We build vending machines, and operators in shopping centres and leisure parks ask us for ice cream without staff.
We need an unattended kiosk that makes and sells soft-serve ice cream in a cup.

1. Menu: one flavour, three sauces and two dry toppings with pieces up to 6 mm. It uses our paper cup: rim 72 mm, base 50, height 66, nesting at 8. A filled cup weighs up to 0.3 kg.
2. Pace: a cup in the hand within 60 s of ordering, and one a minute through a busy hour.
3. Stock: 140 servings between visits, each from 70 ml of liquid mix.
4. Hand-over: the cup stands 700 to 1000 mm above the floor. Hands stay out while anything moves. A trapped hand feels 50 N at most. The hatch is locked between servings, also in a power cut.
5. Looks: an old pink ice-cream cart with wheels, awning and lit sign. Customers watch their cup being filled. It carries our 32-inch landscape touch screen: case 730 x 416 x 45 mm, 7 kg.
6. Size: under a 2400 mm ceiling, at most 1000 mm wide, and 300 kg empty. It rolls through a doorway 900 x 2100 mm and over 20 mm sills; top trim may come off.
7. Site: indoors, 230 V, 1800 W, without water or drain. No flammable refrigerant. Insects stay out.
8. Washing: parts that come out for washing are freed by hand, from the front.
9. Safety to IEC 60335-2-75.
10. Volume is 200 a year. Aim for EUR 8,000 works cost and EUR 15,000 of tooling in all.
11. We have the machining, sheet-metal, welding, finishing and assembly shops usual in this trade, and outside suppliers for castings, plastics, printing, refrigeration and electronics.

---

**1. What a busy hour asks for**
140 servings of 70 ml need 9.8 litres of mix. One serving a minute is about 75 g cooled by 10 K with half its water frozen: 75 g x 142 kJ/kg / 60 s = 180 W. The cup itself is light, so the handler is sized for stiffness and for customers' hands.

**2. One arm, all stations on its circle**
A ring on a 220 mm arm carries the cup. It swings 220 degrees past nozzle, sauces, toppings, cup drop and hatch, and lifts 150 mm. A gantry to the same points needs travels of 423 x 384 mm, with two slides over a wet deck. The arm needs one 12 mm shaft through a raised collar, and its drives stay dry below. The filled cup puts 0.3 x 9.81 x 0.22 = 0.65 N·m on the shaft, whose bending lets the cup sink about 0.2 mm; the arm's own adds about 0.1.

**3. Freezer above the cup**
A freezer under the deck would need a cold line up to the nozzle, and that line would need washing. I put a horizontal barrel, 95 mm bore by 270, above the arm and the hopper on top of it, so mix falls in. Head, barrel and gearbox take about 480 mm front to back, which suits the shallow cabinet.

The hopper's 45,400 mm² up to the 260 mm feed tube gives about 11.7 litres. A 0.55 kW motor through 15:1 turns the beater at 187 rpm with 23 N·m. That is 450 W of heat; with the 180 W above it makes 630 W, against 800 W from the condensing unit. R449A meets the ban on flammable refrigerant.

The valve is an acetal piston in a 25 mm bore. Four thumb nuts hold the head, two hold the star plate, and a ring pin frees the piston.

**4. Four short stacks of cups**
One stack of 140 cups is 66 + 139 x 8 = 1178 mm high. Two stacks of 70 are 618 mm, and from the turret's table at 1250 mm they still pass the roof at 1860. Four tubes of 380 mm hold 40 cups each. A stack drops through a funnel onto three geared scrolls; in one turn a point enters above the lowest rim, and its wedge pushes that cup off.

**5. Sauce and crumbs**
Peristaltic pumps keep sauce inside tubes. Augers with a channel 14 mm wide and 9.3 deep pass 6 mm pieces; a jam is backed off.

**6. A hatch that drops**
A hinged flap would sweep the customer's space or the arm's. A 4 mm polycarbonate pane drops 280 mm inside the door instead. It closes upward with its motor limited to 30 N, and a light curtain lies just behind it. A sprung bolt reaches 6 mm under its catch.

**7. A cart that is a cabinet**
A welded frame of 30 x 30 x 2 tube carries the high freezer, and 1.2 mm skins screw on, so a dented one is replaced alone. A self-supporting sheet body would save tube, but its skins would carry the freezer. One front door holds screen, window and hatch, and opens 155 degrees. The cart wheels are ornaments that slide up 28 mm for moving. On an uneven floor two opposite castors can carry nearly the whole weight, about 115 kg each at 230 kg. Castors rated 120 would bear it only empty, and someone will roll it full: at the 300 kg allowed plus 20 of stock, two carry 160 each. So they are rated 200.

**8. What each axis needs and gets**

| Axis | Needs | Gets |
|---|---|---|
| Lift, Tr8 x 4 screw | about 3.4 kg, 33 N | 100 N |
| Swing, stepper with 5:1 | 0.2 N·m to reach 90 deg/s in 0.2 s | 3.2 N·m |
| Valve | 0.5 bar x 491 mm² = 25 N, plus ring friction | 300 N |
| Turret | 30 N x 0.3 x 0.136 m = 1.2 N·m | 3.5 N·m |
| Pane | about 8 N of weight | 30 N |
| Beater | to be measured | 23 N·m, 41 peak |
| Cup release | to be measured | 1.8 N·m, 3 peak |
| Augers | to be measured | 1 N·m each, 2 peak |
| Pane bolt | to be measured | 5 N |

Two 6001 bearings at 32 mm centres carry the swing shaft; a 15 mm profile rail carries the lift.

**9. Wires, sauce and cold pipes**
Cables, sauce tubes and refrigerant pipes rise inside a pedestal behind the chamber. The door's loom crosses in a loop at the hinge. The cup sensor's lead runs down the hollow swing shaft. Drips run to a 5 litre can, as there is no drain.

**10. Making 200 a year on little tooling**
The tooling limit rules out moulded housings and covers.
- Frame: sawn tube, welded and coated.
- Skins, brackets, deck and liners: laser-cut; most are bent. Stainless near food, mostly painted, plated or galvanised steel elsewhere.
- Shafts, hubs, piston and funnel: turned. The head is milled from acetal.
- Scrolls: PA12 sintered from powder, because their flights would need a costly mould.
- Sign's face and bezel, wheels and cup tubes: acrylic, cut and cemented.
- Tooling: a spinning mandrel for the drip wells, and dies for any profile that isn't stocked.
- Bought: condensing unit, gearbox, motors, pumps, screen, glass, sensors, locks and power supplies.

**11. Building and serving it**
1. Weld and coat the frame; set rivet nuts; fit castors and feet.
2. Fit condensing unit, sauce rack, electrics and handler.
3. Lay the deck; fit arm, pedestal and rear liner.
4. Weld, solder and foam the freezer; add its drive, beater and head; lower it in, braze and charge.
5. Hang the shelf with its topping feeders; add cup release, turret and topping bins.
6. Fit the side liners and the right panel, and hang the finished door.
7. Close left side, rear and roof; add awning and sign.

Mix, cups, toppings, sauces and waste are reached through the front door. The electrics are reached from behind.

**12. Check against the brief**
- Menu: three pumps and two augers; to be tested with 6 mm pieces. Cup: met, the 60 mm ring lies between its base of 50 and rim of 72.
- 60 s: to be tested. Moves take about 13 s and 10 ml of sauce 6 s, which leaves about 40 s for drawing.
- One a minute: to be tested; 630 W estimated against 800 W. But the unit gives 800 W at -10 °C, only about 4 K below the ice cream. The coil's real temperature, the output there and the heat through the foam have to be worked out.
- Stock: met for cups and mix, with 160 and 11.7 litres. A favourite sauce may need 140 x 10 ml = 1.4 litres, and the dip tube leaves about 0.04. Round bottles in the same rack hold only 1 litre, so they are oblong and hold 1.5. That gives 10.4 ml a serving, and a bin's 0.97 litres give 6.9 ml; the buyer must confirm both portions.
- Hand-over: met, the cup stands from 785 to 851 mm.
- Hands out: the pane and curtain provide it; to be tested with the standard.
- Trapped hand: 30 N limit on the pane, to be measured. The lift can push 200 N, so the control must let it move only while the hatch is locked.
- Locked hatch: met once shut, but missed if power fails while it is open, as it then stays open. A buffer on the 24 V supply must then shut it, with the curtain live. Closing alone takes 280 / 100 = 2.8 s; the wait for a hand, the loads to cut off first, and the buffer's size and place have to be worked out.
- Looks and screen: met, with a 706 x 571 mm window before the nozzle and clips for the 730 x 416 x 45 mm case.
- Ceiling and width: met, 2136 mm, and 886 mm over the cart wheels.
- Doorway: met when rolled sideways, about 814 mm deep, and 2046 high with awning and sign off.
- Sills: missed without a ramp. The body clears 26 mm with feet and wheels raised, but pushing an 80 mm castor up a 20 mm step takes 1.7 times the load on it. So two wedge ramps go with each machine, one for each side of the sill, 20 mm high, 200 long and 700 wide. Their slope takes 20 / 200 = 0.1 times the load; the machine's stability on them has to be tested.
- Mass: estimated at 230 kg; to be weighed.
- Supply: designed for 230 V and 1800 W; consumption to be measured. Compressor and beater take 6.4 A x 230 V = 1472 VA; the power supplies' load has to be added up.
- No water or drain, refrigerant: met.
- Insects: 1 mm mesh and a foam door seal; to be tested.
- Washing: met. The freezer's head, piston, seat, star plate, beater, blades and seal part by hand. The cup release bars the topping augers' way forward, so each feeder lifts out with its motor once bin and turret are off, freed by two thumb screws under the shelf and a plug. Its housing then slides off, and the auger pulls off the shaft by hand, because a pin across the shaft's flat drives it where a set screw would need a key.
- IEC 60335-2-75: to be tested.
- Cost and tooling: not costed. Sheet, turned and bought parts serve both, but quotes must be set against EUR 8,000 and EUR 15,000.

Trade-offs, with what stays open:
- The cup falls about 120 mm unguided into the ring; a sensor checks that it arrived. Its landing is to be tested.
- Only 13 mm of foam lies under the barrel's coil, so it may sweat there, over the open cup's path. Thicker foam or a drip tray must be added.
- The steppers have no encoders, and the lift has no brake; whether it stays up without power is to be tested.
- The stop button is inside the door, for service only.
- The condenser blows out at the rear and needs a gap to the wall, not yet sized.
- R449A's warming potential, about 1400, bars it from some markets: the EU allows new self-contained units less than 150. The buyer must say where it will be sold; for the EU the cold circuit must change to CO2, which doesn't burn.
- The door lifts off its hinges only with the awning removed.

It isn't released until every change called for above is made and every open test passed. The model still lacks the 24 V buffer and the ramps.

design.py (build123d, millimetres) builds the pieces and their assembly, and ends with product, the parts list, where each made piece names the folder of its shop programs. Its other words: bodies: what moves as one, the first standing still; joins: how the copies of a body hold; joints: a tree, each at 0 in the pose drawn; stops: copies that meet at the end of a range; couples: gears, screws, belts and cables; cables: drawn only; order: each copy with the way it comes from, and how far; show: about six seconds of the product at work; yearly: how many are made in a year; spec: the ratings, loads, sizes and flows of such a product; drives: what moves each axis; tools: tool points with their payload; unit: two parts of one bought reducer or screw. Part 1 of 5:

FILE: design.py
"""Cart-styled soft-serve vending robot: cabinet, cup handler, cup magazine, freezer, toppings, sauces and pickup hatch."""

import math

from build123d import *


UP, DOWN, RIGHT, LEFT, BACK, FRONT = (0, 0, 1), (0, 0, -1), (1, 0, 0), (-1, 0, 0), (0, 1, 0), (0, -1, 0)
SIDES = (-1, 1)
PITCH = {3: 0.5, 4: 0.7, 5: 0.8, 6: 1, 8: 1.25, 12: 1.75}
CLEAR = {3: 3.4, 4: 4.5, 5: 5.5, 6: 6.6, 8: 9}
GAUGE, HEAVY_GAUGE, TRIM_T = 2, 3, 5  # sheet of brackets and trim
RIVET_NUTS = {4: (6, 10), 5: (7, 12), 8: (11, 16)}  # hole and length
RIVET_NUT, CLINCH_HOLE, STANDOFF_HOLE = RIVET_NUTS[5][0], {4: 5.4, 5: 6.4}, 4.2
GROMMETS = {16: (12, 1.2, 21), 40: (32, 2, 48)}  # by hole: bore, sheet and rim
MESH_T, MARK_D, MARK_L = 0.4, 5, 10  # insect mesh, and the steel pins that inductive sensors count
MESHES = {"Front floor mesh": (230, 156), "Rear floor mesh": (230, 210), "Outlet mesh": (350, 262), "Rear vent mesh": (216, 74), "Fan mesh": (94, 108), "Door mesh": (660, 110)}

# Cabinet
# The blanks of floor, outer panels, door, roof and awning are brushed on both faces to an edge of R0.3 before bending and coating; the edges are drawn square
WIDTH, DEPTH, HEIGHT, SKIRT_Z, SKIN = 820, 780, 1860, 28, 1.2
PLINTH_Y, BLEND_R = 57, 4
TUBE, TUBE_WALL, TUBE_R = 30, 2, 3  # welded frame
FLOOR_Z, FLOOR_T = 110, 4
FLOOR_TOP, FRAME_TOP, FRAME_X, FRAME_BACK = FLOOR_Z + FLOOR_T, HEIGHT - SKIN, WIDTH / 2 - SKIN, DEPTH - 3
POST_X, INNER_X = FRAME_X - TUBE / 2, FRAME_X - TUBE
FRONT_Y, MID_Y, REAR_Y = PLINTH_Y + TUBE / 2, 620, FRAME_BACK - TUBE / 2
CENTRE_Y, BAY = (FRONT_Y + REAR_Y) / 2, REAR_Y - FRONT_Y - TUBE
RAIL_TAPS, RAIL_BOLTS, SIDE_TAPS = (-300, 0, 300), (70, 340), (-110, 110)
STIFFENERS_Z, STIFFENER_EARTH_Y = (250, 620, 1450, 1690), 690
LOWER_SCREWS_Z, UPPER_SCREWS_Z, SWITCH_SCREWS_Z = (170, 430, 670), (760, 1250, 1790), (430, 490)
CASTORS = [(s * 262, y) for s in SIDES for y in (140, 680)]
CASTOR_HOLES, CASTOR_T, CASTOR_AXLE = (80, 60), 3, (36, -68)  # 80 mm castor
FEET = [(s * 355, y) for s in SIDES for y in (100, 715)]
COOLER, COOLER_HOLES = (200, 470), (320, 380)  # condensing unit
DUCT_X, DUCT_Y, DUCT_H, DUCT_GROMMET = 22, (330, 775), 296, (735, 250)  # leads the condenser's air out
DUCT_FEET, DUCT_SCREWS = [(9, 400), (9, 700)], [(35, 400), (35, 700)]
FAN, FAN_PITCH, INLET, INLET_PITCH = (200, 1650), 105, (-60, 185), 42  # on the rear panels
LOWER_EARTH, UPPER_EARTH, ROOF_EARTH, DECK_EARTH, PLATE_EARTH = (-130, 175), (60, 1560), (60, 110), (30, 700), (358, 135)
DECK_Z, DECK_T = 716, 1.5
WELL_R, WELL_RIM, WELL_DEPTH, WELL_T, DRAIN_D, DRAIN_L = 60, 72, 26, 0.8, 12, 30
KERB_W, KERB_H = 8, 6  # round the deck, level with the sill
LINER_T, LINER_TOP = 0.8, 1295
COVER_Z, COVER_BORDER = (728, 1124), 18  # framed panel in the rear wall of the chamber
PEDESTAL_X, BEARER_Z, LEG_SCREWS_Z = -17, 1040, (770, 960)  # frame behind the pedestal

# Door
DOOR_T, DOOR_DEPTH, DOOR_Z, DOOR_TOP, DOOR_RIGHT, DOOR_R = 1.5, 52, 95, 1856, 406.5, 4
OPENING_X, PANEL_Z, SILL_Z, WINDOW_TOP, SCREEN_Z, SCREEN_H = 353, 165, 722, 1293, 1580, 390
SLOT_L, SLOT_W, SLOT_Z, SLOT_PITCH, SLOTS = 640, 11, 560, 29, 4
LAP, GASKET_T, GASKET_FREE, GLASS_T, SETTING_BLOCK = 10, 3, 4.5, 5, (40, 23, 6)
GLASS_BACK = DOOR_T + GASKET_T + GLASS_T
STRIP_L, STRIP_W, STRIP_T, STRIP_TAPS, BEAD_H, BEAD_OFFSET = 540, 20, 5, (-220, 0, 220), 11, 22
SCREEN_CASE, CLIP_OFFSET = (730, 416, 45), 17
HINGE_K, HINGE_GAP, HINGES_Z, DOOR_SWING = 11, 5.7, (380, 1000, 1620), 155
HINGE = (-FRAME_X - HINGE_GAP, (DOOR_DEPTH + PLINTH_Y) / 2)
LOCK_Y, LOCK_ROD_D, LOCK_ROD_L, LOCK_SEAT, LOCK_PIN, LOCK_PIN_D = 30, 10, 760, 25, 33, 3  # two rod locks, keyed from the left edge
HOOK_X, HOOK_R, HOOK_GRIP, HOOK_RAMP, LUG_X, KEEPER_PITCH = 350, 26, 18.5, 3, 368, 16
HOOK_HUB_R, DOOR_OVERTRAVEL, PANEL_LIP_Y = 9, 0.5, 4  # the hooks' hubs stop the door on the keepers, and the right panel's lip stays clear of the wheel
DOOR_SEAL_W, DOOR_SEAL_T, CORNER_GAP = 10, 7, 0.2  # foam tape on the frame, at its free height, and the weld gap between the door's flanges
STOP_BUTTON, DOOR_SWITCH = (335, 475), (335, 430)
SWITCH_PLATE = (STOP_BUTTON[0] - 30, POST_X + 10, SWITCH_SCREWS_Z[0] - 18, SWITCH_SCREWS_Z[1] + 15)
WHEEL_D, WHEEL_T, WHEEL_X, WHEEL_Z = 316, 20, 285, 161
RIM_D, RIM_BORE, SPOKE_W, SPOKE_T, SPOKES, HUB_D, HUB_PIN = 288, 250, 15, 4, 8, 40, 16
WHEEL_PCD, WHEEL_SCREW_ANGLE, WHEEL_LIFT, INSERT_D = 210, 25, 28, 7  # the wheels are pushed up in their slots for rolling

# Pickup hatch
HATCH_X, HATCH_Z, HATCH_W, HATCH_H, HATCH_BORDER = -136, 918, 258, 325, 24
TAPE_W, TAPE_T, TAPE_INSET = 16, 0.6, 5  # foam tape between the frame and the glass
PANE_W, PANE_T, PANE_Y, PANE_Z, PANE_H, PANE_TRAVEL = 234, 4, GLASS_BACK + 5, 630, 432, 280
GUIDE_W, GUIDE_H, GUIDE_X, SOFT_EDGE_T, LIP_L, LIP_H = 17.7, 14, 123, 10, 218, 8
WIPER, WIPER_Z = (222, 7, 4.5), 769  # closes the slot between glass and pane under the opening, and stands 0.5 off the pane
CARRIER_Z, CARRIER_W, CARRIER_SCREWS, CARRIER_DROP, PANE_SCREW_Y = 660, 190, (-50, 50), 18, 38
BOLT_X, BOLT_Z, BOLT_W, BOLT_H, BOLT_THROW, BOLT_SCREWS, CATCH_X = -3, 651.5, 10, 23, 10, [(11, -18), (11, 18)], 126  # bolt under the shut pane
PANE_STOP_Z = PANE_Z - PANE_TRAVEL
PANE_SENSORS_Z = (CARRIER_Z - 1 - PANE_TRAVEL, CARRIER_Z - 1)
PANE_BRACKET_SCREWS = [(-32, -30), (32, -30)]
HATCH_STRIPS_X, HATCH_STRIPS_Z, HATCH_PLATE_T = 20, (684, 535, 292), 1.5
HATCH_SCREWS = [(HATCH_STRIPS_X + x, z) for z in HATCH_STRIPS_Z for x in STRIP_TAPS][:-1]
CURTAIN_W, CURTAIN_L, CURTAIN_T = 14, 300, 13  # light curtain behind the frame of the hatch

# Awning and sign
AWNING_W, AWNING_Y, AWNING_D, AWNING_Z, AWNING_H, AWNING_R, SCALLOPS, CHEEK_SCALLOPS = 848, -15, 150, 1867, 183, 68, 16, 3
AWNING_SCREW_Z, ROOF_HOLE, SIGN_HOLE = 2032, (-355, 110), (-290, -45)
SIGN_W, SIGN_H, SIGN_R, SIGN_Z, SIGN_Y, BEZEL, BOX_INSET, BOX_D = 708, 202, 45, 2035, -16, 12, 8, 82
BOX_W, BOX_H, BOX_R = SIGN_W - 2 * BOX_INSET, SIGN_H - 2 * BOX_INSET, SIGN_R - BOX_INSET
SIGN_SCREWS_X, SIGN_SCREW_DEPTH, SIGN_BLOCK_T, SIGN_FACE_Z = (-200, 200), 9, 10, 4
SIGN_REBATE, SIGN_FACE_GAP = 2.5, 0.5  # the face is cemented behind the bezel's lip, with room all round
LAMP_D, LAMP_PITCH, LAMP_ROW, LAMP_END = 10, 26, 72, 325
LAMPS = [(s * x, s * z) for s in (1, -1) for x, z in [(k * LAMP_PITCH, LAMP_ROW) for k in range(-12, 13)] + [(LAMP_END, -k * LAMP_PITCH) for k in range(-2, 3)]]

# Cup handler: heights with the lift down, x and y from the swing axis
AXIS, REACH, LIFT_TRAVEL = (10, 245), 220, 150
SWING_FROM, SWING_TO = 8, 228  # degrees from +x; the pickup point is at the far end
AT_NOZZLE, AT_SAUCE, AT_TOPPINGS, AT_CUPS = 10, 90, (112, 135), 160  # stations
LIFT_T, WEB_X, WEB_Y = 3, -58, (-90, 45)
COLUMN_SCREWS = [(-82, -60), (-82, 15)]
CABLE_ARM, CABLE_ARM_SCREWS, CABLE_CLIPS_Z = (125, 47), [(27, 484), (27, 516)], (535, 595, 655)
BLOCK_Z, BLOCK_L, BLOCK_H, BLOCK_PITCH, RAIL_PITCH = 487, 58, 16, 25, 40  # 15 mm miniature profile rail
LIFT_RAIL_Z, LIFT_RAIL_L, BUFFER_D = BLOCK_Z + LIFT_TRAVEL / 2, BLOCK_L + LIFT_TRAVEL, 15
RAIL_SCREWS_Z = [LIFT_RAIL_Z + k * RAIL_PITCH for k in range(-2, 3)]
BUFFER_CORE, BUFFER_H = 10, 15  # the rail block meets the buffers from the side
BUFFERS_Z = [LIFT_RAIL_Z + s * (LIFT_RAIL_L + BUFFER_D) / 2 for s in SIDES]
LEAD_SCREW, LIFT_MOTOR_Z, LIFT_BRACKET_SCREWS = (-20, -55), 420, [(-69, 392), (-41, 392)]
CARRIAGE_Z, CARRIAGE_TOP, LIFT_SENSOR_X, ARM_SLOT_X = 446, 525, 35, 90
NEMA17, NEMA17_PILOT, NEMA23, NEMA23_PILOT, NUT_PCD = 31, 22, 47.14, 38.1, 16  # NEMA flanges, Tr8 nut
SWING_MOTOR_L, GEARHEAD_L, COUPLING_D = 76, 45, 32
BEARING_D, BEARING_BORE, BEARING_W, BEARING_GAP = 28, 12, 8, 24  # 6001
HOUSING_D, HOUSING_FLANGE, FLANGE_T, HOUSING_PCD = 38, 56, 6, 46
BEARINGS_Z = (CARRIAGE_TOP + FLANGE_T - 2 * BEARING_W - BEARING_GAP, CARRIAGE_TOP + FLANGE_T - BEARING_W)
CLIP_D, CLIP_T = 10, 1.2  # DIN 6799
CLIPS_Z = (BEARINGS_Z[0] - CLIP_T, BEARINGS_Z[1] + BEARING_W)
STOP_ANGLE, FINGER_Z, HOME_R = 270, 540, 38
SHAFT_Z, SHAFT_L, SHAFT_BORE, SHAFT_FLAT, LEAD_HOLE_Z, BUSH_D, HUB_BUSH_D = 470, 340, 6, 5.5, 553, 5.5, 8
COLLAR_D, COLLAR_T, COLLAR_NECK, COLLAR_BORE, COLLAR_PCD = 110, 5, 30, 16, 60
ARM_Z, ARM_T, ARM_HUB_D, ARM_PILOT, HUB_PCD, SEAT_D, SEAT_SENSOR_X = 814, 8, 44, 16, 30, 60, 178
FLATS_Z, FLAT_W = (SHAFT_Z + 9.5, FINGER_Z, ARM_Z - 14), 8  # seats of the set screws
CUP_RIM, CUP_TOP, CUP_BASE, CUP_H, CUP_LIP, CUP_NEST = 72, 67, 50, 66, 2.5, 8  # each cup stands on the raised floor of the one below
SENSOR_L, SENSOR_H, SENSOR_FOOT, SENSOR_HOLE = 36, 18, [(14, -9), (14, 9)], 8.4  # bracket of an M8 sensor

# Cup magazine and toppings: x and y from the drop point, and from each outlet
SHELF_X, SHELF_Z, SHELF_T, SHELF_RAILS_Z = (-376, -30), 1130, 2, (1315, 1150)
SHELF_TOP = SHELF_Z + SHELF_T
PLATE_T, LOW_PILLAR, HIGH_PILLAR, GUIDE_TOP, SHELF_HOLE = 4, 40, 70, 28, (703, 1190)
RELEASE_Z = SHELF_TOP + LOW_PILLAR
TABLE_Z = RELEASE_Z + PLATE_T + HIGH_PILLAR
MODULE, RING_TEETH, SCROLL_TEETH, DRIVE_TEETH, GEAR_Z, GEAR_W, BACKLASH = 1.5, 63, 18, 30, 8.5, 7, 0.2
SCROLL_R, DRIVE_R = MODULE * (RING_TEETH + SCROLL_TEETH) / 2, MODULE * (RING_TEETH + DRIVE_TEETH) / 2
SCROLL_ANGLES, DRIVE_ANGLE, SCROLL_MARK, SCROLL_PIN_L = (0, 120, 240), 300, 20, 35
SCROLL_SEAT, SCROLL_TIP = 27, 125  # height of the lowest rim at rest, and the angle of the flight's point
SCROLL_FLIGHT = [(0, 0.5, 3.5, 4.4), (15, 2.75, 3.2, 4.7), (60, 2.75, 3.2, 4.7), (290, 2.75, -10, 0), (390, 2.75, -10, 0)]  # degrees from the point, reach, underside, top
DROP_D, FUNNEL_BORE, FUNNEL_L, FUNNEL_FLANGE, FUNNEL_PCD = 88, 73.5, 34.5, 112, 102
THROAT_D, THROAT_BORE, THROAT_PCD = 81, 75, 92
TURRET_R, DISC_D, DISC_T, DISC_Z, INDEX_R, PILLAR_PITCH = 85, 271, 8, 18, 30, 202
CUP_TUBE_D, CUP_TUBE_WALL, CUP_TUBE_L, TUBE_GAP = 86, 3, 380, 2
WORM_HOLES, WORM_BOSS, WORM_SHAFT = [(x, y) for x in (-35, 13) for y in (-15, 15)], 13, 8  # 58 x 40 worm gear motor
AUGER_BORE, AUGER_D, AUGER_CORE, AUGER_PITCH, AUGER_GROOVE, AUGER_FLIGHT = 30, 29.6, 11, 18, 14, (-8, 80)  # 8.5 ml a turn, of sprinkles and crumbs up to 6 mm
AUGER_GROOVE_Z, AUGER_TRIM_D, AUGER_TRIM_X = AUGER_FLIGHT[0] + 1, 12, 5  # both ends of the flight run out on +x, and are milled blunt there
AUGER_TRIMS_Z = (AUGER_FLIGHT[0] + 1, AUGER_FLIGHT[1] - 1)
TROUGH_W, TROUGH_Y, TROUGH_Z, BIN_Y, OUTLET_D, INLET_D, SOCKET_D, SOCKET_H = 44, (-17, 110), (-24, 30), 60, 20, 28, 36, 12
TROUGH_SCREWS, TROUGH_INSERT, AUGER_MOTOR_Y, AUGER_PIN = [(-16, 30), (16, 100)], (5.6, 8), 126, (5.05, 117)  # the pin lies across the flat of the motor's shaft
BIN_D, BIN_WALL, BIN_L, BIN_FOOT_H, CHUTE_L = 70, 3, 300, 28, 40
SPOUT_D, SPOUT_H, GATE_W, GATE_T, GATE_SLOT, GATE_TRAVEL = 58, 6, 40, 1.5, 1.8, 30
NOZZLE_PCD, NOZZLE_BORE, NOZZLE_BARB, NOZZLE_NECK, NOZZLE_TOP, SAUCE_GROMMET, SAUCE_ARM_SCREWS_Y = 24, 6, 9, (4, 10), 16, (20, 690), (650, 730)  # for tube of 8 x 11
RACK, RACK_W, RACK_PITCH, PUMP_Z, PUMP_PITCH, RACK_SCREWS = (-208, 242), 115, 90, 340, 48, [(92, -45), (92, 45)]
BOTTLE_X, WASTE = 57, (-312, 400)

# Freezer: from the middle of the barrel's mouth, y along the barrel
BARREL_Z, BARREL_BORE, BARREL_D, BARREL_L, BARREL_Y = 1115, 95, 101, 270, 3
MOUTH_D, MOUTH_T, CAP_D, CAP_T, CAP_SPIGOT, CAP_PILOT = 120, 8, 132, 10, 3, 60
CAP_Y, POCKET_R, LEAK_Z = BARREL_Y + BARREL_L, 30, -57  # the barrel probe's tip, and the top of the drain stub
CASE_X, CASE_BACK, CASE_TOP, CASE_T, BEARER_X, CASE_BOLTS_Y = 122, 300, 365, 3, 135, (40, 270)
CASE_FRONT, CASE_Z = MOUTH_T + CASE_T, BEARER_Z + CASE_T - BARREL_Z
DRIP_Y = CAP_Y + CAP_T
DRIP_T, LEAK_Y, POCKET_Y = CASE_BACK + CASE_T - DRIP_Y, (DRIP_Y + CASE_BACK) / 2, CAP_Y + CAP_T / 2
HOPPER_W, HOPPER_D, HOPPER_R, HOPPER_Y, HOPPER_Z, HOPPER_H, HOPPER_T = 196, 240, 20, (CASE_FRONT + CASE_BACK) / 2, 87, 288, 1.5  # 13 litres
NECK_D, NECK_BORE, NECK_Y, NECK_Z, PROBE_Y, LID_T = 22, 18, 245, 48, -70, 5
COIL_D, COIL_WALL, COIL_PITCH, COIL_TURNS, COIL_Y = 8, 1, 12.5, 16, 25
LOOP_R, LOOP_L, LOOP_TAIL, LOOP_Y, LOOP_Z = 25, 130, 220, 310, 120
LINE_X, VALVE_BLOCKS, VALVE_BLOCK_HOLES, REGULATOR, REGULATOR_HOLES = 80, [(-60, 325), (60, 325)], (60, 0), (-102, -10), (0, 92)  # refrigerant lines
HEAD_W, HEAD_H, HEAD_T, BOSS_W, BOSS_T, HEAD_STUDS = 140, 130, 22, 64, 55, (110, 100)
SPIGOT, NOSE_SEAT, HEAD_GROOVE, HEAD_GROOVE_H = 5, 15, (108.6, 100), 2.4  # O-ring 100 x 3
LEAD_IN_L, LEAD_IN_ANGLE = 2.5, 18  # of the bores that O-rings are pushed into, ISO 3601-2
LEAD_IN_W = LEAD_IN_L * math.tan(math.radians(LEAD_IN_ANGLE))
FEED_D, FEED_BORE, FEED_RING, FEED_GROOVE = 22, 12, 15, (-13.5, -10.5)  # O-ring 15 x 2
VALVE_Y, VALVE_D, PORT_D, PORT_Z, STAR_PITCH, STAR_T = -33, 25, 16, -35, 52, 2
SEAT_BORE, SEAT_L, SEAT_FLANGE, SEAT_T, SEAT_RING, SEAT_GROOVE = 17, 20, 32, 3, 22, (8.5, 11.5)  # O-ring 22 x 2
PISTON_Z, VALVE_PINS, VALVE_TRAVEL, PUSH_ROD_D = (-60, 105), (94, 250), 25, 16
FORK_D, FORK_L, FORK_W, FORK_DEPTH, PULL_PIN_HOLE = 29.5, 35, 16.2, 20, 6.1  # the push rod bears on the fork's floor, and lifts it by the pin
PISTON_GROOVES = {14: (-56, -53), 20: (3, 7)}  # O-rings 14 x 2 and 20 x 3
VALVE_SCREWS, HEAD_SENSOR_X = [(32, 0), (32, 60)], -82
BEATER_D, BEATER_END, BEATER_FLATS, FLATS_L, NOSE_D = 20, 338, 14, 24, 12
SPIDER_Y, SPIDER_PITCH, SPIDERS, SPIDER_T, SPIDER_R, SPIDER_ARM = 8, 62, 4, 4, 46, 16
FLIGHT_R, FLIGHT_T, FLIGHT_TILT, FLIGHT_ANGLE, FLIGHTS_AT = 45.5, 3, 30, 132, (102, 282)
BLADE_L, BLADE_W, BLADE_T, BLADE_BEAD, BLADE_R, BLADE_ANGLE, BLADE_ROCK = 259, 22, 3.5, 7, 38, 75, 8
GEARBOX_Y, WORM_X, GEARBOX_REACH, GEARBOX_PCD, GEARBOX_PILOT, MOTOR_PCD = 383, 40, 80, 115, 95, 85  # size 040 worm gearbox with flange 140
OUTPUT_D, OUTPUT_L, KEY_W, KEY_L, KEY_DEPTH, CIRCLIP_D, CIRCLIP_T = 18, 78, 6, 32, 3.5, 17, 1.2  # its hollow shaft, DIN 6885 key, DIN 471 circlip
DOG_D, DOG_L = 40, 36  # slotted head of the drive shaft
SEAL_L = 14  # free length of the bell seal; it is drawn into the last spider and the rear cap, which squeeze it

# Electrics: across the plate as seen from behind, and height
SUPPLY_24, SUPPLY_12, COMPUTER, FILTER, BOARD, DIN_RAIL = (135, 330), (310, 330), (308, 475), (325, 200), (135, 465), (150, 200)
DRIVERS, FUSE_BOX, FUSE_BOX_HOLES = [(x, 610) for x in (70, 160, 250)], (330, 612), (0, 82)
SUPPLY_24_HOLES, SUPPLY_12_HOLES, COMPUTER_HOLES, FILTER_HOLES, DRIVER_HOLES, DIN_HOLES = (150, 50), (77, 105), (80, 130), (0, 75), (0, 112), (236, 0)
BOARD_W, BOARD_H, BOARD_T, BOARD_LIFT = 200, 110, 1.6, 10
BOARD_HOLES = [(x, y) for x in (-95, 0, 95) for y in (-50, 50)]
UPPER_SOCKETS = ["barrel probe", "hopper valve", "auger 1", "release", "scroll turn", "auger 2", "turret index", "cup supply", "turret", "barrel valve", "head", "valve", "mix probe", "fan",
                 "lift driver", "swing driver", "pane driver"]
LOWER_SOCKETS = ["swing home", "seat", "lift home", "beater load", None, "supply", None, "beater contactor", "compressor contactor", "pump 1", "pump 2", "pump 3",
                 "pickup", "pane bolt", "pane open", "pane shut", "computer"]
SOCKET_PITCH, SOCKET_ROW = 11.5, 41  # JST XH, XA, PH and ZH
SOCKETS = {name: ((k - len(row) // 2) * SOCKET_PITCH, s * SOCKET_ROW) for s, row in zip(SIDES, (LOWER_SOCKETS, UPPER_SOCKETS)) for k, name in enumerate(row) if name}
ELECTRICS_FEET = (100, 200)
MODULES_X = (58, 95, 132, 188, 230, 160)  # breaker, three contactors, terminals, current transducer


def at(x=0, y=0, z=0, up=UP, east=None):
    """A place whose own z points along up, and its own x along east."""
    return Plane((x, y, z), x_dir=east or (BACK if abs(up[0]) > 0.9 else RIGHT), z_dir=up).location


def polar(radius, angle, centre=(0, 0)):
    return centre[0] + radius * math.cos(math.radians(angle)), centre[1] + radius * math.sin(math.radians(angle))


def circle_of(diameter, count, start=0, centre=(0, 0)):
    return [polar(diameter / 2, start + 360 * k / count, centre) for k in range(count)]


def grid(dx, dy, centre=(0, 0)):
    """The corners of a rectangle; two points if one side is 0."""
    return sorted({(centre[0] + a * dx / 2, centre[1] + b * dy / 2) for a in SIDES for b in SIDES})


def block(x0, x1, y0, y1, z0, z1, radius=0, mode=Mode.ADD):
    """A box, with its upright edges rounded if a radius is given."""
    with BuildSketch(Plane(((x0 + x1) / 2, (y0 + y1) / 2, z0))) as outline:
        RectangleRounded(x1 - x0, y1 - y0, radius) if radius else Rectangle(x1 - x0, y1 - y0)
    extrude(outline.sketch, z1 - z0, mode=mode)


def slab(width, height, thickness, radius=0, z=0, mode=Mode.ADD):
    block(-width / 2, width / 2, -height / 2, height / 2, z, z + thickness, radius, mode)


def window(x0, x1, y0, y1, radius=0):
    """A cut-out through a sheet that lies on z = 0."""
    block(x0, x1, y0, y1, -1, 21, radius, Mode.SUBTRACT)


def rods(diameter, starts, way, length, mode=Mode.ADD):
    with Locations(*[at(*p, up=way) for p in starts]):
        Cylinder(diameter / 2, length, align=(Align.CENTER, Align.CENTER, Align.MIN), mode=mode)


def holes(diameter, starts, way=UP, depth=8):
    rods(diameter, starts, way, depth, Mode.SUBTRACT)


def slots(length, width, centres, angle=0):
    with BuildSketch() as pattern:
        with Locations(*centres):
            SlotOverall(length, width, rotation=angle)
    extrude(pattern.sketch, 8, mode=Mode.SUBTRACT)


def hexagon(across_flats, z0, z1, mode=Mode.ADD):
    with BuildSketch(Plane.XY.offset(z0)) as section:
        RegularPolygon(across_flats / 2, 6, major_radius=False)
    extrude(section.sketch, z1 - z0, mode=mode)


def prism(outline, length, z=0, mode=Mode.ADD):
    with BuildSketch(Plane.XY.offset(z)) as section:
        Polygon(*outline, align=None)
    extrude(section.sketch, length, dir=UP, mode=mode)


def turned(profile, mode=Mode.ADD):
    """Revolves a profile of (diameter, z) points about z."""
    with BuildSketch(Plane.XZ) as section:
        Polygon(*[(d / 2, z) for d, z in profile], align=None)
    revolve(section.sketch, Axis.Z, mode=mode)


def ring(outer, bore, z0, z1, mode=Mode.ADD):
    turned([(bore, z0), (outer, z0), (outer, z1), (bore, z1)], mode=mode)


def lead_in(bore, start, way):
    """Tapers the mouth of a bore that runs this way."""
    with Locations(at(*start, up=way)):
        Cone(bore / 2 + LEAD_IN_W, bore / 2, LEAD_IN_L, align=(Align.CENTER, Align.CENTER, Align.MIN), mode=Mode.SUBTRACT)


def fold(plane, points, thickness, length, radii=None):
    """Sheet with square bends: it lies left of the line through points, and runs along the plane's normal."""
    corners = [Vector(*p) for p in points]
    ways = [(b - a).normalized() for a, b in zip(corners, corners[1:])]
    faces = []
    for gap in (0, thickness):
        lefts = [Vector(-w.Y, w.X) * gap for w in ways]
        edges, here = [], corners[0] + lefts[0]
        for k, (corner, u, v) in enumerate(zip(corners[1:], ways, ways[1:])):
            radius = (radii[k] if radii else thickness) + (thickness if u.cross(v).Z > 0 else 0)
            start, end = corner - u * radius + lefts[k], corner + v * radius + lefts[k + 1]
            if (start - here).length > 1e-6:
                edges.append(Edge.make_line(here, start))
            edges.append(Edge.make_tangent_arc(start, u, end))
            here = end
        faces.append(edges + [Edge.make_line(here, corners[-1] + lefts[-1])])
    ends = [Edge.make_line(faces[0][0] @ 0, faces[1][0] @ 0), Edge.make_line(faces[0][-1] @ 1, faces[1][-1] @ 1)]
    extrude(plane * Face(Wire(faces[0] + faces[1] + ends)), length, dir=plane.z_dir)


def pan(x0, x1, y0, y1, t, west=0, east=0, south=0, north=0, radius=0):
    """Sheet on z = 0 with flanges of the given outside heights (negative: folded down), and relieved corners."""
    relief = (radius or t) + 2 * t
    a0, a1, b0, b1 = x0 + relief * bool(west), x1 - relief * bool(east), y0 + relief * bool(south), y1 - relief * bool(north)
    block(a0, a1, b0, b1, 0, t)
    along_y, along_x = (Plane.XZ.offset(-b1), b1 - b0), (Plane.YZ.offset(a0), a1 - a0)
    for height, root, edge, (plane, length) in ((west, a0, x0, along_y), (east, a1, x1, along_y), (south, b0, y0, along_x), (north, b1, y1, along_x)):
        if height:
            z = 0 if height > 0 else t
            line = [(root, z), (edge, z), (edge, z + height)]
            fold(plane, line if (edge - root) * height > 0 else line[::-1], t, length, [radius or t])


def frame_tube(plane, length):
    with BuildSketch(plane) as section:
        RectangleRounded(TUBE, TUBE, TUBE_R)
        RectangleRounded(TUBE - 2 * TUBE_WALL, TUBE - 2 * TUBE_WALL, TUBE_R - TUBE_WALL, mode=Mode.SUBTRACT)
    extrude(section.sketch, length)


def scallop(plane, width, count):
    """Cuts round scallops into the edge that runs along the plane's x."""
    pitch = width / count
    with BuildSketch(plane) as waste:
        Rectangle(width + 2, pitch - 1.5)
        with Locations((0, (pitch - 1.5) / 2)):
            with GridLocations(pitch, 1, count, 1):
                Circle((pitch - 1.5) / 2, mode=Mode.SUBTRACT)
    extrude(waste.sketch, 3, both=True, mode=Mode.SUBTRACT)


def gear(teeth, z):
    """Involute teeth of 20 degrees, the first on +x."""
    pitch, pressure = MODULE * teeth / 2, math.radians(20)
    base, root, tip = pitch * math.cos(pressure), pitch - 1.25 * MODULE, pitch + MODULE

    def flank(radius, middle, side):
        roll = math.acos(min(base / radius, 1))
        half = (math.pi * MODULE - 2 * BACKLASH) / (4 * pitch) + math.tan(pressure) - pressure - math.tan(roll) + roll
        return Vector(*polar(radius, middle + side * math.degrees(half)))

    start, step, edges = max(base, root), 360 / teeth, []
    radii = [start + (tip - start) * f for f in (0, 0.2, 0.5, 1)]
    for middle in (k * step for k in range(teeth)):
        for side in SIDES:
            edges.append(Edge.make_spline([flank(r, middle, side) for r in radii]))
            if base > root:
                edges.append(Edge.make_line(flank(root, middle, side), flank(base, middle, side)))
        edges.append(Edge.make_three_point_arc(flank(tip, middle, -1), polar(tip, middle), flank(tip, middle, 1)))
        edges.append(Edge.make_three_point_arc(flank(root, middle, 1), polar(root, middle + step / 2), flank(root, middle + step, -1)))
    extrude(Pos(0, 0, z) * Face(Wire(edges)), GEAR_W, dir=UP)


def helical_band(inner, outer, width, pitch, z, turns=1):
    """A right-handed flight or groove of oblong section between two diameters."""
    section = Face(Wire.make_polygon([(inner / 2, 0, z), (outer / 2, 0, z), (outer / 2, 0, z + width), (inner / 2, 0, z + width)]))
    return Solid.sweep(section, Edge.make_helix(pitch, pitch * turns, outer / 2, center=(0, 0, z)), is_frenet=True)


def pipe(path, diameter, wall=0, frenet=False):
    with BuildSketch(Plane(path @ 0, z_dir=path % 0)) as section:
        Circle(diameter / 2)
        if wall:
            Circle(diameter / 2 - wall, mode=Mode.SUBTRACT)
    sweep(section.sketch, path, is_frenet=frenet)


# Places that follow from the swing circle
NOZZLE, SAUCE, DROP = (polar(REACH, angle, AXIS) for angle in (AT_NOZZLE, AT_SAUCE, AT_CUPS))
OUTLETS = [polar(REACH, angle, AXIS) for angle in AT_TOPPINGS]
WELLS = [(-160, 165), (-150, 385), NOZZLE]
MOUTH = (NOZZLE[0], NOZZLE[1] - VALVE_Y)
BEARER_Y, BEARERS_X = MOUTH[1] + MOUTH_T, [MOUTH[0] + s * BEARER_X for s in SIDES]
BEARER_L, LEG_Z = REAR_Y - TUBE / 2 - BEARER_Y, DECK_Z - DECK_T
LOCKS_Z = (SHELF_RAILS_Z[0] + (TUBE + HEAVY_GAUGE) / 2, LEG_Z - TUBE - HEAVY_GAUGE / 2)  # the keepers lie on one front rail, and under another
PILLARS = grid(PILLAR_PITCH, PILLAR_PITCH, (0, -TURRET_R))
CUP_SENSOR_X = DROP[0] - THROAT_D / 2 - 12
STOP_PIN, TURRET_PINS = polar(HOUSING_PCD / 2, STOP_ANGLE), grid(0, HUB_PCD)
GUIDE_SCREWS_Z = [z + y for z in PANE_SENSORS_Z for _, y in SENSOR_FOOT]
HATCH_NUTS = ([(HATCH_X + s * GUIDE_X, z) for s in SIDES for z in GUIDE_SCREWS_Z] + [(HATCH_X + x, PANE_STOP_Z + z) for x, z in PANE_BRACKET_SCREWS]
              + [(BOLT_X + x, BOLT_Z + z) for x, z in BOLT_SCREWS])
GUIDE_L, COIL_R = PANE_H + LIP_H + PANE_TRAVEL, (BARREL_D + COIL_D) / 2
GROOVE_X, GROOVE_Y = PANE_W / 2 + 0.8 - GUIDE_X, PANE_T / 2 + 0.5
GUIDE_SECTION = [(x, s * y) for s in SIDES for x, y in [(GROOVE_X, GROOVE_Y), (6 - GUIDE_W, GROOVE_Y), (6 - GUIDE_W, GUIDE_H / 2), (6, GUIDE_H / 2)][::-s]]
WELL_PROFILE = [(DRAIN_D / 2 + 0.1, 0), (16, 0), (WELL_R, WELL_DEPTH), (WELL_RIM, WELL_DEPTH)]
BEAD_SECTION = [(-10, STRIP_T), (10, STRIP_T), (10, GASKET_T + GLASS_T), (20, GASKET_T + GLASS_T), (20, BEAD_H), (-10, BEAD_H)]
DECK_SCREWS = [(x, FRONT_Y) for x in RAIL_TAPS] + [(x, y) for x in RAIL_TAPS[:2] for y in (MID_Y, REAR_Y)]
SAUCE_NOZZLES = circle_of(NOZZLE_PCD, 3, 90, SAUCE)
SAUCE_ARM_SCREWS = [(BEARERS_X[0], y) for y in SAUCE_ARM_SCREWS_Y] + [(0, REAR_Y)]
CLIP_GROOVES = [(CLIPS_Z[0] - SHAFT_Z - 0.05, CLIPS_Z[0] - SHAFT_Z + CLIP_T), (CLIPS_Z[1] - SHAFT_Z, CLIPS_Z[1] - SHAFT_Z + CLIP_T + 0.05)]
LOOP_ENDS = [(s * (HOPPER_W + COIL_D) / 2, z) for s in SIDES for z in (LOOP_Z, LOOP_Z + 6 * LOOP_R)]
LINE_HOLES = [(s * LINE_X, COIL_R) for s in SIDES] + LOOP_ENDS
BACK_STUDS = [p for valve in VALVE_BLOCKS for p in grid(*VALVE_BLOCK_HOLES, valve)] + grid(*REGULATOR_HOLES, REGULATOR)
DOG_Y = GEARBOX_Y - OUTPUT_L / 2 - DOG_L
DOG_SLOT, SEAL_Y = BEATER_END + 0.2 - DOG_Y, SPIDER_Y + SPIDERS * SPIDER_PITCH + SPIDER_T / 2
DOG_PILOT = DOG_SLOT - FLATS_L + 0.3
PANE_SLOT = (HATCH_X - HATCH_W / 2 - 10, HATCH_X + HATCH_W / 2 + 4, GLASS_BACK + GUIDE_H + 4)
SCROLL_TARGET = polar(SCROLL_MARK, -180 / SCROLL_TEETH)
UNIT_SCREWS = grid(*COMPUTER_HOLES, COMPUTER) + grid(*FILTER_HOLES, FILTER) + grid(*FUSE_BOX_HOLES, FUSE_BOX) + [p for driver in DRIVERS for p in grid(*DRIVER_HOLES, driver)]


# ---------------------------------------------------------------- cabinet

def make_post():
    with BuildPart() as post:
        frame_tube(Plane.XY, FRAME_TOP - FLOOR_TOP)
        holes(RIVET_NUT, [(0, -TUBE / 2, z - FLOOR_TOP) for z in {*LOWER_SCREWS_Z, *UPPER_SCREWS_Z, *SWITCH_SCREWS_Z, *STIFFENERS_Z}], BACK, TUBE)
    return post.part


def make_cross_rail():
    with BuildPart() as rail:
        frame_tube(Plane.YZ.offset(-INNER_X), 2 * INNER_X)
        holes(RIVET_NUT, [(x, 0, TUBE / 2) for x in RAIL_TAPS], DOWN)
        holes(RIVET_NUT, [(-x, -TUBE / 2, 0) for x in RAIL_BOLTS], BACK, TUBE)
        holes(RIVET_NUT, [(HOOK_X + s * KEEPER_PITCH / 2, 0, TUBE / 2) for s in SIDES], DOWN, TUBE)
    return rail.part


def make_side_rail():
    with BuildPart() as rail:
        frame_tube(Plane.XZ.offset(-BAY / 2), BAY)
        holes(RIVET_NUT, [(0, y, TUBE / 2) for y in SIDE_TAPS], DOWN)
    return rail.part


def make_bearer():
    with BuildPart() as bearer:
        frame_tube(Plane.XZ, -BEARER_L)
        holes(RIVET_NUT, [(0, y - MOUTH_T, TUBE / 2) for y in CASE_BOLTS_Y] + [(0, y - BEARER_Y, TUBE / 2) for y in SAUCE_ARM_SCREWS_Y], DOWN)
    return bearer.part


def make_leg():
    with BuildPart() as leg:
        frame_tube(Plane.XY, BEARER_Z - TUBE - LEG_Z)
        holes(RIVET_NUT, [(0, -TUBE / 2, z - LEG_Z) for z in LEG_SCREWS_Z], BACK)
    return leg.part


def make_floor():
    """Its front flange is the recessed plinth."""
    with BuildPart() as floor:
        drop = SKIRT_Z + 2 - FLOOR_TOP
        pan(2 - FRAME_X, FRAME_X - 2, PLINTH_Y, FRAME_BACK, FLOOR_T, south=drop, north=drop)
        holes(RIVET_NUTS[8][0], [p for castor in CASTORS for p in grid(*CASTOR_HOLES, castor)] + grid(*COOLER_HOLES, COOLER))
        holes(13, FEET)
        holes(RIVET_NUT, [(AXIS[0] + x, AXIS[1] + y) for x, y in COLUMN_SCREWS] + [(RACK[0] + x, RACK[1] + y) for x, y in RACK_SCREWS])
        holes(RIVET_NUT, [(-x, MID_Y) for x in ELECTRICS_FEET] + DUCT_FEET)
        slots(140, 11, [(x, 170) for x in range(-20, 181, 18)], 90)  # condenser air
        slots(190, 11, [(x, 490) for x in range(-220, -20, 18)], 90)
    return floor.part


def make_air_wall():
    """With the hood it keeps the condenser's warm air from the electrics, and from its own inlet."""
    with BuildPart() as wall:
        fold(Plane.XZ.offset(-DUCT_Y[1]), [(0, 0), (DUCT_X, 0), (DUCT_X, DUCT_H - SKIN), (DUCT_X + 27, DUCT_H - SKIN)], SKIN, DUCT_Y[1] - DUCT_Y[0] - 2)
        block(-1, 2 * DUCT_X, REAR_Y - TUBE / 2 - 2, DEPTH, -1, TUBE + 2, mode=Mode.SUBTRACT)
        holes(CLEAR[6], DUCT_FEET)
        holes(RIVET_NUT, [(*p, DUCT_H) for p in DUCT_SCREWS], DOWN)
        holes(16, [(DUCT_X, DUCT_GROMMET[0], DUCT_GROMMET[1] - FLOOR_TOP)], LEFT)
    return wall.part


def make_air_hood():
    """Its legs stand on both sides of the fan's shroud; it lifts off past the pipes."""
    with BuildPart() as hood:
        pan(DUCT_X - 5, FRAME_X - 1, *DUCT_Y, LINER_T, east=-12, south=TUBE - DUCT_H - LINER_T)
        for x0, x1, top in ((COOLER[0] - 137, COOLER[0] + 137, 5), (COOLER[0] - 169, COOLER[0] - 155, 140 - DUCT_H), (FRAME_X - 11, WIDTH, -125)):
            block(x0, x1, DUCT_Y[0] - 1, DUCT_Y[0] + 4, -DUCT_H, top, mode=Mode.SUBTRACT)
        window(136, 160, 700, DEPTH + 10, 5)
        block(348, WIDTH, 714, DEPTH + 10, -20, 5, 5, Mode.SUBTRACT)
        holes(CLEAR[6], DUCT_SCREWS)
    return hood.part


def make_right_panel():
    """Its lip covers the lock side of the door."""
    with BuildPart() as panel:
        pan(PLINTH_Y, DEPTH, SKIRT_Z, HEIGHT, SKIN, south=-15)
        block(PANEL_LIP_Y, FRONT_Y, DOOR_Z, HEIGHT, 0, SKIN, 2)
    return panel.part


def make_left_panel():
    with BuildPart() as panel:
        pan(PLINTH_Y, DEPTH, SKIRT_Z, HEIGHT, SKIN, south=15)
        for z in HINGES_Z:
            window(PLINTH_Y - 10, PLINTH_Y + TUBE, z - 48, z + 70, 3)  # round the hinge leaves
    return panel.part


def make_panel_stiffener():
    """Spot-welded inside a side panel, and screwed between the posts."""
    with BuildPart() as stiffener:
        pan(-BAY / 2, BAY / 2, -25, 25, SKIN, west=TUBE - 3, east=TUBE - 3, south=9, north=9)
        holes(CLEAR[6], [(-BAY / 2, 0, TUBE / 2)], RIGHT, BAY)
    return stiffener.part


def make_roof():
    with BuildPart() as roof:
        block(0.3 - FRAME_X, FRAME_X - 0.3, PLINTH_Y, FRAME_BACK, 0, SKIN, 2)
        holes(CLEAR[6], [(x, y) for x in RAIL_TAPS for y in (FRONT_Y, REAR_Y)] + [(s * POST_X, CENTRE_Y + y) for s in SIDES for y in SIDE_TAPS])
        holes(26, [ROOF_HOLE])
        holes(CLEAR[4], [ROOF_EARTH])
    return roof.part


def make_lower_rear_panel():
    with BuildPart() as panel:
        block(1 - FRAME_X, FRAME_X - 1, FLOOR_TOP, DECK_Z - 1, 0, SKIN, 3)
        holes(CLEAR[6], [(s * POST_X, z) for s in SIDES for z in LOWER_SCREWS_Z])
        slots(105, 10, [(COOLER[0] + x, z) for x in (-115, 0, 115) for z in range(156, 400, 16)])  # condenser outlet
        slots(95, 10, [(x, z) for x in (-255, -150) for z in range(600, 660, 16)])
        window(INLET[0] - 15.2, INLET[0] + 15.2, INLET[1] - 12.2, INLET[1] + 12.2, 2)  # IEC C20 inlet
        holes(CLEAR[4], grid(INLET_PITCH, 0, INLET) + [LOWER_EARTH])
    return panel.part


def make_upper_rear_panel():
    with BuildPart() as panel:
        block(1 - FRAME_X, FRAME_X - 1, DECK_Z, FRAME_TOP, 0, SKIN, 3)
        holes(CLEAR[6], [(s * POST_X, z) for s in SIDES for z in UPPER_SCREWS_Z])
        holes(CLEAR[4], grid(FAN_PITCH, FAN_PITCH, FAN) + [UPPER_EARTH])
        slots(88, 6, [(FAN[0], FAN[1] + z) for z in range(-45, 46, 10)])  # fan guard
    return panel.part


def make_deck():
    with BuildPart() as deck:
        block(0.5 - INNER_X, INNER_X - 0.5, PLINTH_Y, FRAME_BACK - 1, 0, DECK_T, 2)
        block(8 - OPENING_X, OPENING_X - 8, GLASS_BACK + 2, FRONT_Y, 0, DECK_T, 2)  # reaches into the door
        window(*PANE_SLOT[:2], 0, PANE_SLOT[2], 3)
        window(BEARERS_X[0] - TUBE / 2 - 3, WIDTH, MID_Y - TUBE / 2 - 1, DEPTH + 10, 2)  # open under the pedestal
        holes(2 * WELL_RIM + 0.1, WELLS)  # the wells are let in flush, so that the deck drains into them
        holes(COLLAR_NECK + 3, [AXIS])
        holes(CLEAR[4], [DECK_EARTH])
        holes(CLEAR[6], circle_of(COLLAR_PCD, 3, 60, AXIS))
        holes(CLEAR[6], DECK_SCREWS)
    return deck.part


def make_drip_well():
    with BuildPart() as well:
        shift = WELL_T * math.tan(math.atan2(WELL_DEPTH, WELL_R - WELL_PROFILE[1][0]) / 2)
        outside = [(r + shift * (k in (1, 2)), z - WELL_T) for k, (r, z) in enumerate(WELL_PROFILE)]
        turned([(2 * r, z) for r, z in outside + WELL_PROFILE[::-1]])
    return well.part


def make_drain_stub():
    with BuildPart() as stub:
        ring(DRAIN_D, DRAIN_D - 2, -DRAIN_L, 0)
    return stub.part


def make_side_liner():
    with BuildPart() as liner:
        pan(-BAY / 2, BAY / 2, 0, LINER_TOP - DECK_Z, LINER_T, west=TUBE - 3, east=TUBE - 3)
        holes(CLEAR[6], [(-BAY / 2, z - DECK_Z, TUBE / 2) for z in UPPER_SCREWS_Z[:2]], RIGHT, BAY)
    return liner.part


def make_rear_liner():
    with BuildPart() as liner:
        block(1 - INNER_X, PEDESTAL_X - 1, 0, SHELF_Z - DECK_Z - 2, 0, LINER_T, 2)
        holes(CLEAR[6], [(-x, BEARER_Z - TUBE / 2 - DECK_Z) for x in RAIL_BOLTS])
    return liner.part


def make_liner_frame():
    """Spot-welded to the rear liner, which it stiffens."""
    with BuildPart() as frame:
        (left, right), (low, high) = sorted(-x for x in RAIL_BOLTS), (z - DECK_Z for z in COVER_Z)
        block(left - COVER_BORDER / 2, right + COVER_BORDER / 2, low, high, 0, GAUGE, 3)
        window(left + COVER_BORDER / 2, right - COVER_BORDER / 2, low + COVER_BORDER, high - COVER_BORDER, 2)
        holes(CLEAR[6], [(x, BEARER_Z - TUBE / 2 - DECK_Z) for x in (left, right)])
    return frame.part


def make_pedestal():
    with BuildPart() as cover:
        front = MID_Y - TUBE / 2 - SKIN
        fold(Plane.XY, [(PEDESTAL_X, REAR_Y - TUBE / 2 - 1 - front), (PEDESTAL_X, 0), (INNER_X - 1, 0)], SKIN, BEARER_Z - DECK_Z - 0.5)
        block(BEARERS_X[0] - TUBE / 2 - 3, WIDTH, -1, 5, BEARER_Z - TUBE - 4 - DECK_Z, HEIGHT, mode=Mode.SUBTRACT)
        holes(CLEAR[6], [(x, 0, z - DECK_Z) for x in BEARERS_X for z in LEG_SCREWS_Z], BACK)
    return cover.part


def make_switch_plate():
    with BuildPart() as plate:
        block(*SWITCH_PLATE, 0, GAUGE, 4)
        holes(CLEAR[5], [(POST_X, z) for z in SWITCH_SCREWS_Z])
        holes(22.3, [STOP_BUTTON])
        holes(12.3, [DOOR_SWITCH])
    return plate.part


def make_keeper():
    with BuildPart() as keeper:
        rod = LOCK_Y - FRONT_Y
        block(rod + HOOK_HUB_R + DOOR_OVERTRAVEL, 12, -15, 15, 0, HEAVY_GAUGE, 4)
        window(rod + HOOK_GRIP - 0.3, rod + HOOK_R + 4, -5, 5, 1)
        slots(10, CLEAR[5], grid(0, KEEPER_PITCH))  # set to the shut door
    return keeper.part


# ---------------------------------------------------------------- door

def make_door_skin():
    # the corners and their reliefs are TIG-welded shut and ground before coating; they are drawn as bent
    with BuildPart() as skin:
        pan(-FRAME_X, DOOR_RIGHT, DOOR_Z, DOOR_TOP, DOOR_T, *[-DOOR_DEPTH] * 4, DOOR_R)
        seam, flange = DOOR_T + CORNER_GAP, (DOOR_T - DOOR_DEPTH, -DOOR_T - DOOR_R)
        for x in (-FRAME_X, DOOR_RIGHT - DOOR_T):
            block(x, x + DOOR_T, DOOR_Z + seam, DOOR_TOP - seam, *flange)
        for z in (DOOR_Z, DOOR_TOP - DOOR_T):
            block(seam - FRAME_X, DOOR_RIGHT - seam, z, z + DOOR_T, *flange)
        window(-OPENING_X, OPENING_X, PANEL_Z, WINDOW_TOP, 1)
        window(-OPENING_X, OPENING_X, SCREEN_Z - SCREEN_H / 2, SCREEN_Z + SCREEN_H / 2, 1)
        slots(WHEEL_LIFT + CLEAR[6], CLEAR[6], [p for s in SIDES for p in circle_of(WHEEL_PCD, 2, s * WHEEL_SCREW_ANGLE, (s * WHEEL_X, WHEEL_Z + WHEEL_LIFT / 2))], 90)
        with BuildSketch(*[Plane(at(-FRAME_X, z, DOOR_T - LOCK_Y, RIGHT)) for z in LOCKS_Z]):  # double-D holes of 19 mm locks
            Circle(9.65)
            Rectangle(20, 16.3, mode=Mode.INTERSECT)
        extrude(amount=DOOR_T, mode=Mode.SUBTRACT)
    return skin.part


def make_vent_panel():
    with BuildPart() as panel:
        block(-OPENING_X - 13, OPENING_X + 13, PANEL_Z - 13, SILL_Z, 0, DOOR_T, 2)
        slots(SLOT_L, SLOT_W, [(0, SLOT_Z + k * SLOT_PITCH) for k in range(SLOTS)])
    return panel.part

def make_hatch_plate():
    """Carries the pane's drive; its slots lie between the front's, so that air passes and fingers don't."""
    with BuildPart() as plate:
        block(-SLOT_L / 2 - 15, SLOT_L / 2 + 15, 520, 694, 0, HATCH_PLATE_T, 5)
        block(HATCH_X - 170, HATCH_X + 170, 280, 540, 0, HATCH_PLATE_T, 5)
        window(HATCH_X - 95, HATCH_X + 95, 370, 505, 10)
        slots(180, 9, [(x, SLOT_Z + (k + 0.5) * SLOT_PITCH) for x in (HATCH_X, 110) for k in range(SLOTS - 1)])
        slots(100, 9, [(265, SLOT_Z + (k + 0.5) * SLOT_PITCH) for k in range(SLOTS - 1)])
        holes(CLEAR[5], HATCH_SCREWS)
        holes(CLINCH_HOLE[4], HATCH_NUTS)
    return plate.part


def make_window_gasket():
    """Foam tape, sticky on both sides; the beads squeeze it by a third."""
    with BuildPart() as gasket:
        block(-OPENING_X - LAP, OPENING_X + LAP, 0.5, WINDOW_TOP + LAP - SILL_Z, 0, GASKET_FREE)
        window(-OPENING_X, OPENING_X, -5, WINDOW_TOP - SILL_Z, 1)
    return gasket.part


def make_tapping_strip():
    """Spot-welded behind the door's face, so that no screw shows."""
    with BuildPart() as strip:
        block(-STRIP_W / 2, STRIP_W / 2, 0, STRIP_T, -STRIP_L / 2, STRIP_L / 2)
        holes(4, [(0, 0, z) for z in STRIP_TAPS], BACK)
    return strip.part


def make_glazing_bead():
    with BuildPart() as bead:
        prism(BEAD_SECTION, STRIP_L, -STRIP_L / 2)
        holes(CLEAR[4], [(0, 0, z) for z in STRIP_TAPS], BACK, BEAD_H)
    return bead.part


def make_screen_clip():
    with BuildPart() as clip:
        web = CLIP_OFFSET - SETTING_BLOCK[2]
        fold(Plane.XZ.offset(-25), [(-10, STRIP_T), (web, STRIP_T), (web, SCREEN_CASE[2]), (CLIP_OFFSET + 15, SCREEN_CASE[2])], GAUGE, 50)
        holes(CLEAR[4], [(0, 0)])
    return clip.part


def make_setting_block():
    """Carries the weight of the glass or the screen, or locates the screen sideways."""
    with BuildPart() as pad:
        slab(*SETTING_BLOCK)
    return pad.part


def make_pickup_frame():
    with BuildPart() as frame:
        slab(HATCH_W, HATCH_H, TRIM_T, 16)
        slab(HATCH_W - 2 * HATCH_BORDER, HATCH_H - 2 * HATCH_BORDER, TRIM_T, 5, mode=Mode.SUBTRACT)
    return frame.part


def make_pane():
    with BuildPart() as pane:
        block(-PANE_W / 2, PANE_W / 2, 0, PANE_H, 0, PANE_T, 3)
        holes(CLEAR[4], [(x, CARRIER_Z - CARRIER_DROP - PANE_Z) for x in CARRIER_SCREWS])
    return pane.part


def make_pane_guide():
    with BuildPart() as guide:
        prism(GUIDE_SECTION, GUIDE_L)
        holes(CLEAR[4], [(0, -GUIDE_H / 2, z - PANE_STOP_Z) for z in GUIDE_SCREWS_Z], BACK, GUIDE_H)
    return guide.part


def make_pane_carrier():
    with BuildPart() as carrier:
        face = PANE_Y + PANE_T - PANE_SCREW_Y
        fold(Plane.YZ.offset(-CARRIER_W / 2), [(14, 0), (face, 0), (face, -26)], HEAVY_GAUGE, CARRIER_W)
        block(0, CATCH_X, -10.5, 14, -HEAVY_GAUGE, 0)  # catch for the bolt
        holes(10.6, [(0, 0)], DOWN)
        holes(3, grid(NUT_PCD, 0), DOWN)
        holes(CLEAR[5], [(x, face, -CARRIER_DROP) for x in CARRIER_SCREWS], BACK)
    return carrier.part


def make_pane_motor_bracket():
    with BuildPart() as bracket:
        face = GLASS_BACK - PANE_SCREW_Y
        fold(Plane.YZ.offset(-42), [(21, 0), (face, 0), (face, -42)], GAUGE, 84)
        holes(NEMA17_PILOT + 0.3, [(0, 0)], DOWN)
        holes(CLEAR[3], grid(NEMA17, NEMA17), DOWN)
        holes(CLEAR[4], [(x, face, z) for x, z in PANE_BRACKET_SCREWS], BACK)
    return bracket.part


def make_soft_edge():
    with BuildPart() as edge:
        slab(HATCH_W - 4, GUIDE_H, SOFT_EDGE_T)
    return edge.part


def make_sensor_bracket():
    with BuildPart() as bracket:
        fold(Plane.XZ.offset(-14), [(0, SENSOR_H + 9), (0, 0), (21, 0)], GAUGE, 28)
        holes(CLEAR[4], SENSOR_FOOT)
        holes(SENSOR_HOLE, [(0, 0, SENSOR_H)], RIGHT)
    return bracket.part


def make_lock_rod():
    with BuildPart() as rod:
        rods(LOCK_ROD_D, [(0, 0)], UP, LOCK_ROD_L)
        holes(LOCK_PIN_D, [(0, -LOCK_ROD_D / 2, LOCK_PIN - LOCK_SEAT)], BACK, LOCK_ROD_D)
    return rod.part


def make_lock_cam():
    """A hook that grips the keeper straight behind the rod, so that a pull on the door can't turn it; its ramp draws the door in."""
    with BuildPart() as cam:
        with BuildSketch():
            Circle(HOOK_R)
            Polygon((0, -4), (30, -4), (30, 30), (-11, 30), (-11, HOOK_GRIP + HOOK_RAMP), (-3, HOOK_GRIP), (5, HOOK_GRIP), (5, 4), (0, 4), align=None, mode=Mode.INTERSECT)
            Circle(HOOK_HUB_R)
        extrude(amount=HEAVY_GAUGE)
        holes(LOCK_ROD_D + 0.2, [(0, 0)])
    return cam.part


def make_lock_lug():
    with BuildPart() as lug:
        fold(Plane.YZ.offset(-10), [(DOOR_T - LOCK_Y, 30), (DOOR_T - LOCK_Y, 0), (11, 0)], GAUGE, 20)
        holes(LOCK_ROD_D + 0.4, [(0, 0)])
    return lug.part


def make_wheel_disc():
    with BuildPart() as disc:
        ring(WHEEL_D, HUB_PIN + 4, 0, WHEEL_T)
        fillet(disc.edges().group_by(Axis.Z)[-1].sort_by(SortBy.LENGTH)[-1], BLEND_R)
        holes(INSERT_D + 0.1, grid(WHEEL_PCD, 0), UP, 14)
    return disc.part


def make_wheel_spokes():
    with BuildPart() as spokes:
        with BuildSketch():
            Circle(RIM_D / 2)
            Circle(RIM_BORE / 2, mode=Mode.SUBTRACT)
            with PolarLocations(0, SPOKES // 2, angular_range=180):
                Rectangle(RIM_BORE + 10, SPOKE_W)
            Circle(HUB_D / 2 + 4)
            Circle(HUB_PIN / 2 + 0.1, mode=Mode.SUBTRACT)
        extrude(amount=SPOKE_T)
    return spokes.part


def make_wheel_hub():
    with BuildPart() as hub:
        turned([(0, -12), (HUB_PIN - 2, -12), (HUB_PIN, -11), (HUB_PIN, 0), (HUB_D, 0), (HUB_D, 4.5), (HUB_D - 3, 6), (0, 6)])
    return hub.part


# ---------------------------------------------------------------- awning and sign

def make_awning():
    with BuildPart() as awning:
        width = AWNING_W - 2 * SKIN
        fold(Plane.YZ.offset(-width / 2), [(AWNING_D, AWNING_H - 30), (AWNING_D, AWNING_H), (0, AWNING_H), (0, 0)], SKIN, width, [SKIN, AWNING_R])
        scallop(Plane.XZ, width, SCALLOPS)
        with BuildSketch(Plane(at(0, -1, SIGN_Z - AWNING_Z, BACK))):  # the sign's box is let in
            RectangleRounded(BOX_W + 0.1, BOX_H + 0.1, BOX_R)
        extrude(amount=SIGN_Y + BOX_D + SKIN + 1.2 - AWNING_Y, mode=Mode.SUBTRACT)
        holes(CLEAR[6], [(x, AWNING_D, AWNING_SCREW_Z - AWNING_Z) for x in RAIL_TAPS], FRONT)
    return awning.part


def make_awning_cheek():
    with BuildPart() as cheek:
        block(0, AWNING_D, 0, AWNING_H, 0, SKIN)
        fillet(cheek.edges().filter_by(Axis.Z).group_by(Axis.Y)[-1].sort_by(Axis.X)[0], AWNING_R + SKIN)
        scallop(Plane((AWNING_D / 2, 0, 0)), AWNING_D, CHEEK_SCALLOPS)
    return cheek.part


def make_awning_base():
    """The sign's box stands on its front lip."""
    with BuildPart() as base:
        back = AWNING_Y + AWNING_D - SKIN
        fold(Plane.YZ.offset(-FRAME_X), [(2, SIGN_Z - BOX_H / 2 - HEIGHT), (2, 0), (back, 0), (back, AWNING_Z + AWNING_H - HEIGHT - 4)], SKIN, 2 * FRAME_X)
        holes(CLEAR[6], [(x, FRONT_Y) for x in RAIL_TAPS])
        holes(16, [ROOF_HOLE])
        holes(CLEAR[4], [ROOF_EARTH])
        holes(RIVET_NUT, [(x, back, AWNING_SCREW_Z - HEIGHT) for x in RAIL_TAPS], FRONT)
    return base.part


def make_sign_rim():
    with BuildPart() as rim:
        fold(Plane.XY, [(-BOX_W / 2, 0), (-BOX_W / 2, -BOX_H / 2), (BOX_W / 2, -BOX_H / 2), (BOX_W / 2, 0)], SKIN, BOX_D, [BOX_R - SKIN] * 2)
        holes(CLEAR[5], [(x, -BOX_H / 2, BOX_D - SIGN_SCREW_DEPTH) for x in SIGN_SCREWS_X], BACK)
    return rim.part


def make_sign_back():
    with BuildPart() as back:
        slab(BOX_W, BOX_H, SKIN, BOX_R)
        holes(16, [SIGN_HOLE])
    return back.part


def make_sign_bezel():
    with BuildPart() as bezel:
        slab(SIGN_W, SIGN_H, BEZEL, SIGN_R)
        fillet(bezel.edges().group_by(Axis.Z)[-1], BLEND_R)
        slab(SIGN_W - 2 * BEZEL, SIGN_H - 2 * BEZEL, BEZEL, SIGN_R - BEZEL, mode=Mode.SUBTRACT)
        land = BEZEL - SIGN_REBATE
        slab(SIGN_W - 2 * land, SIGN_H - 2 * land, SIGN_FACE_Z + TRIM_T, SIGN_R - land, mode=Mode.SUBTRACT)
    return bezel.part


def make_sign_face():
    with BuildPart() as face:
        inset = BEZEL - SIGN_REBATE + SIGN_FACE_GAP
        slab(SIGN_W - 2 * inset, SIGN_H - 2 * inset, TRIM_T, SIGN_R - inset)
        holes(LAMP_D + 0.2, LAMPS)
    return face.part
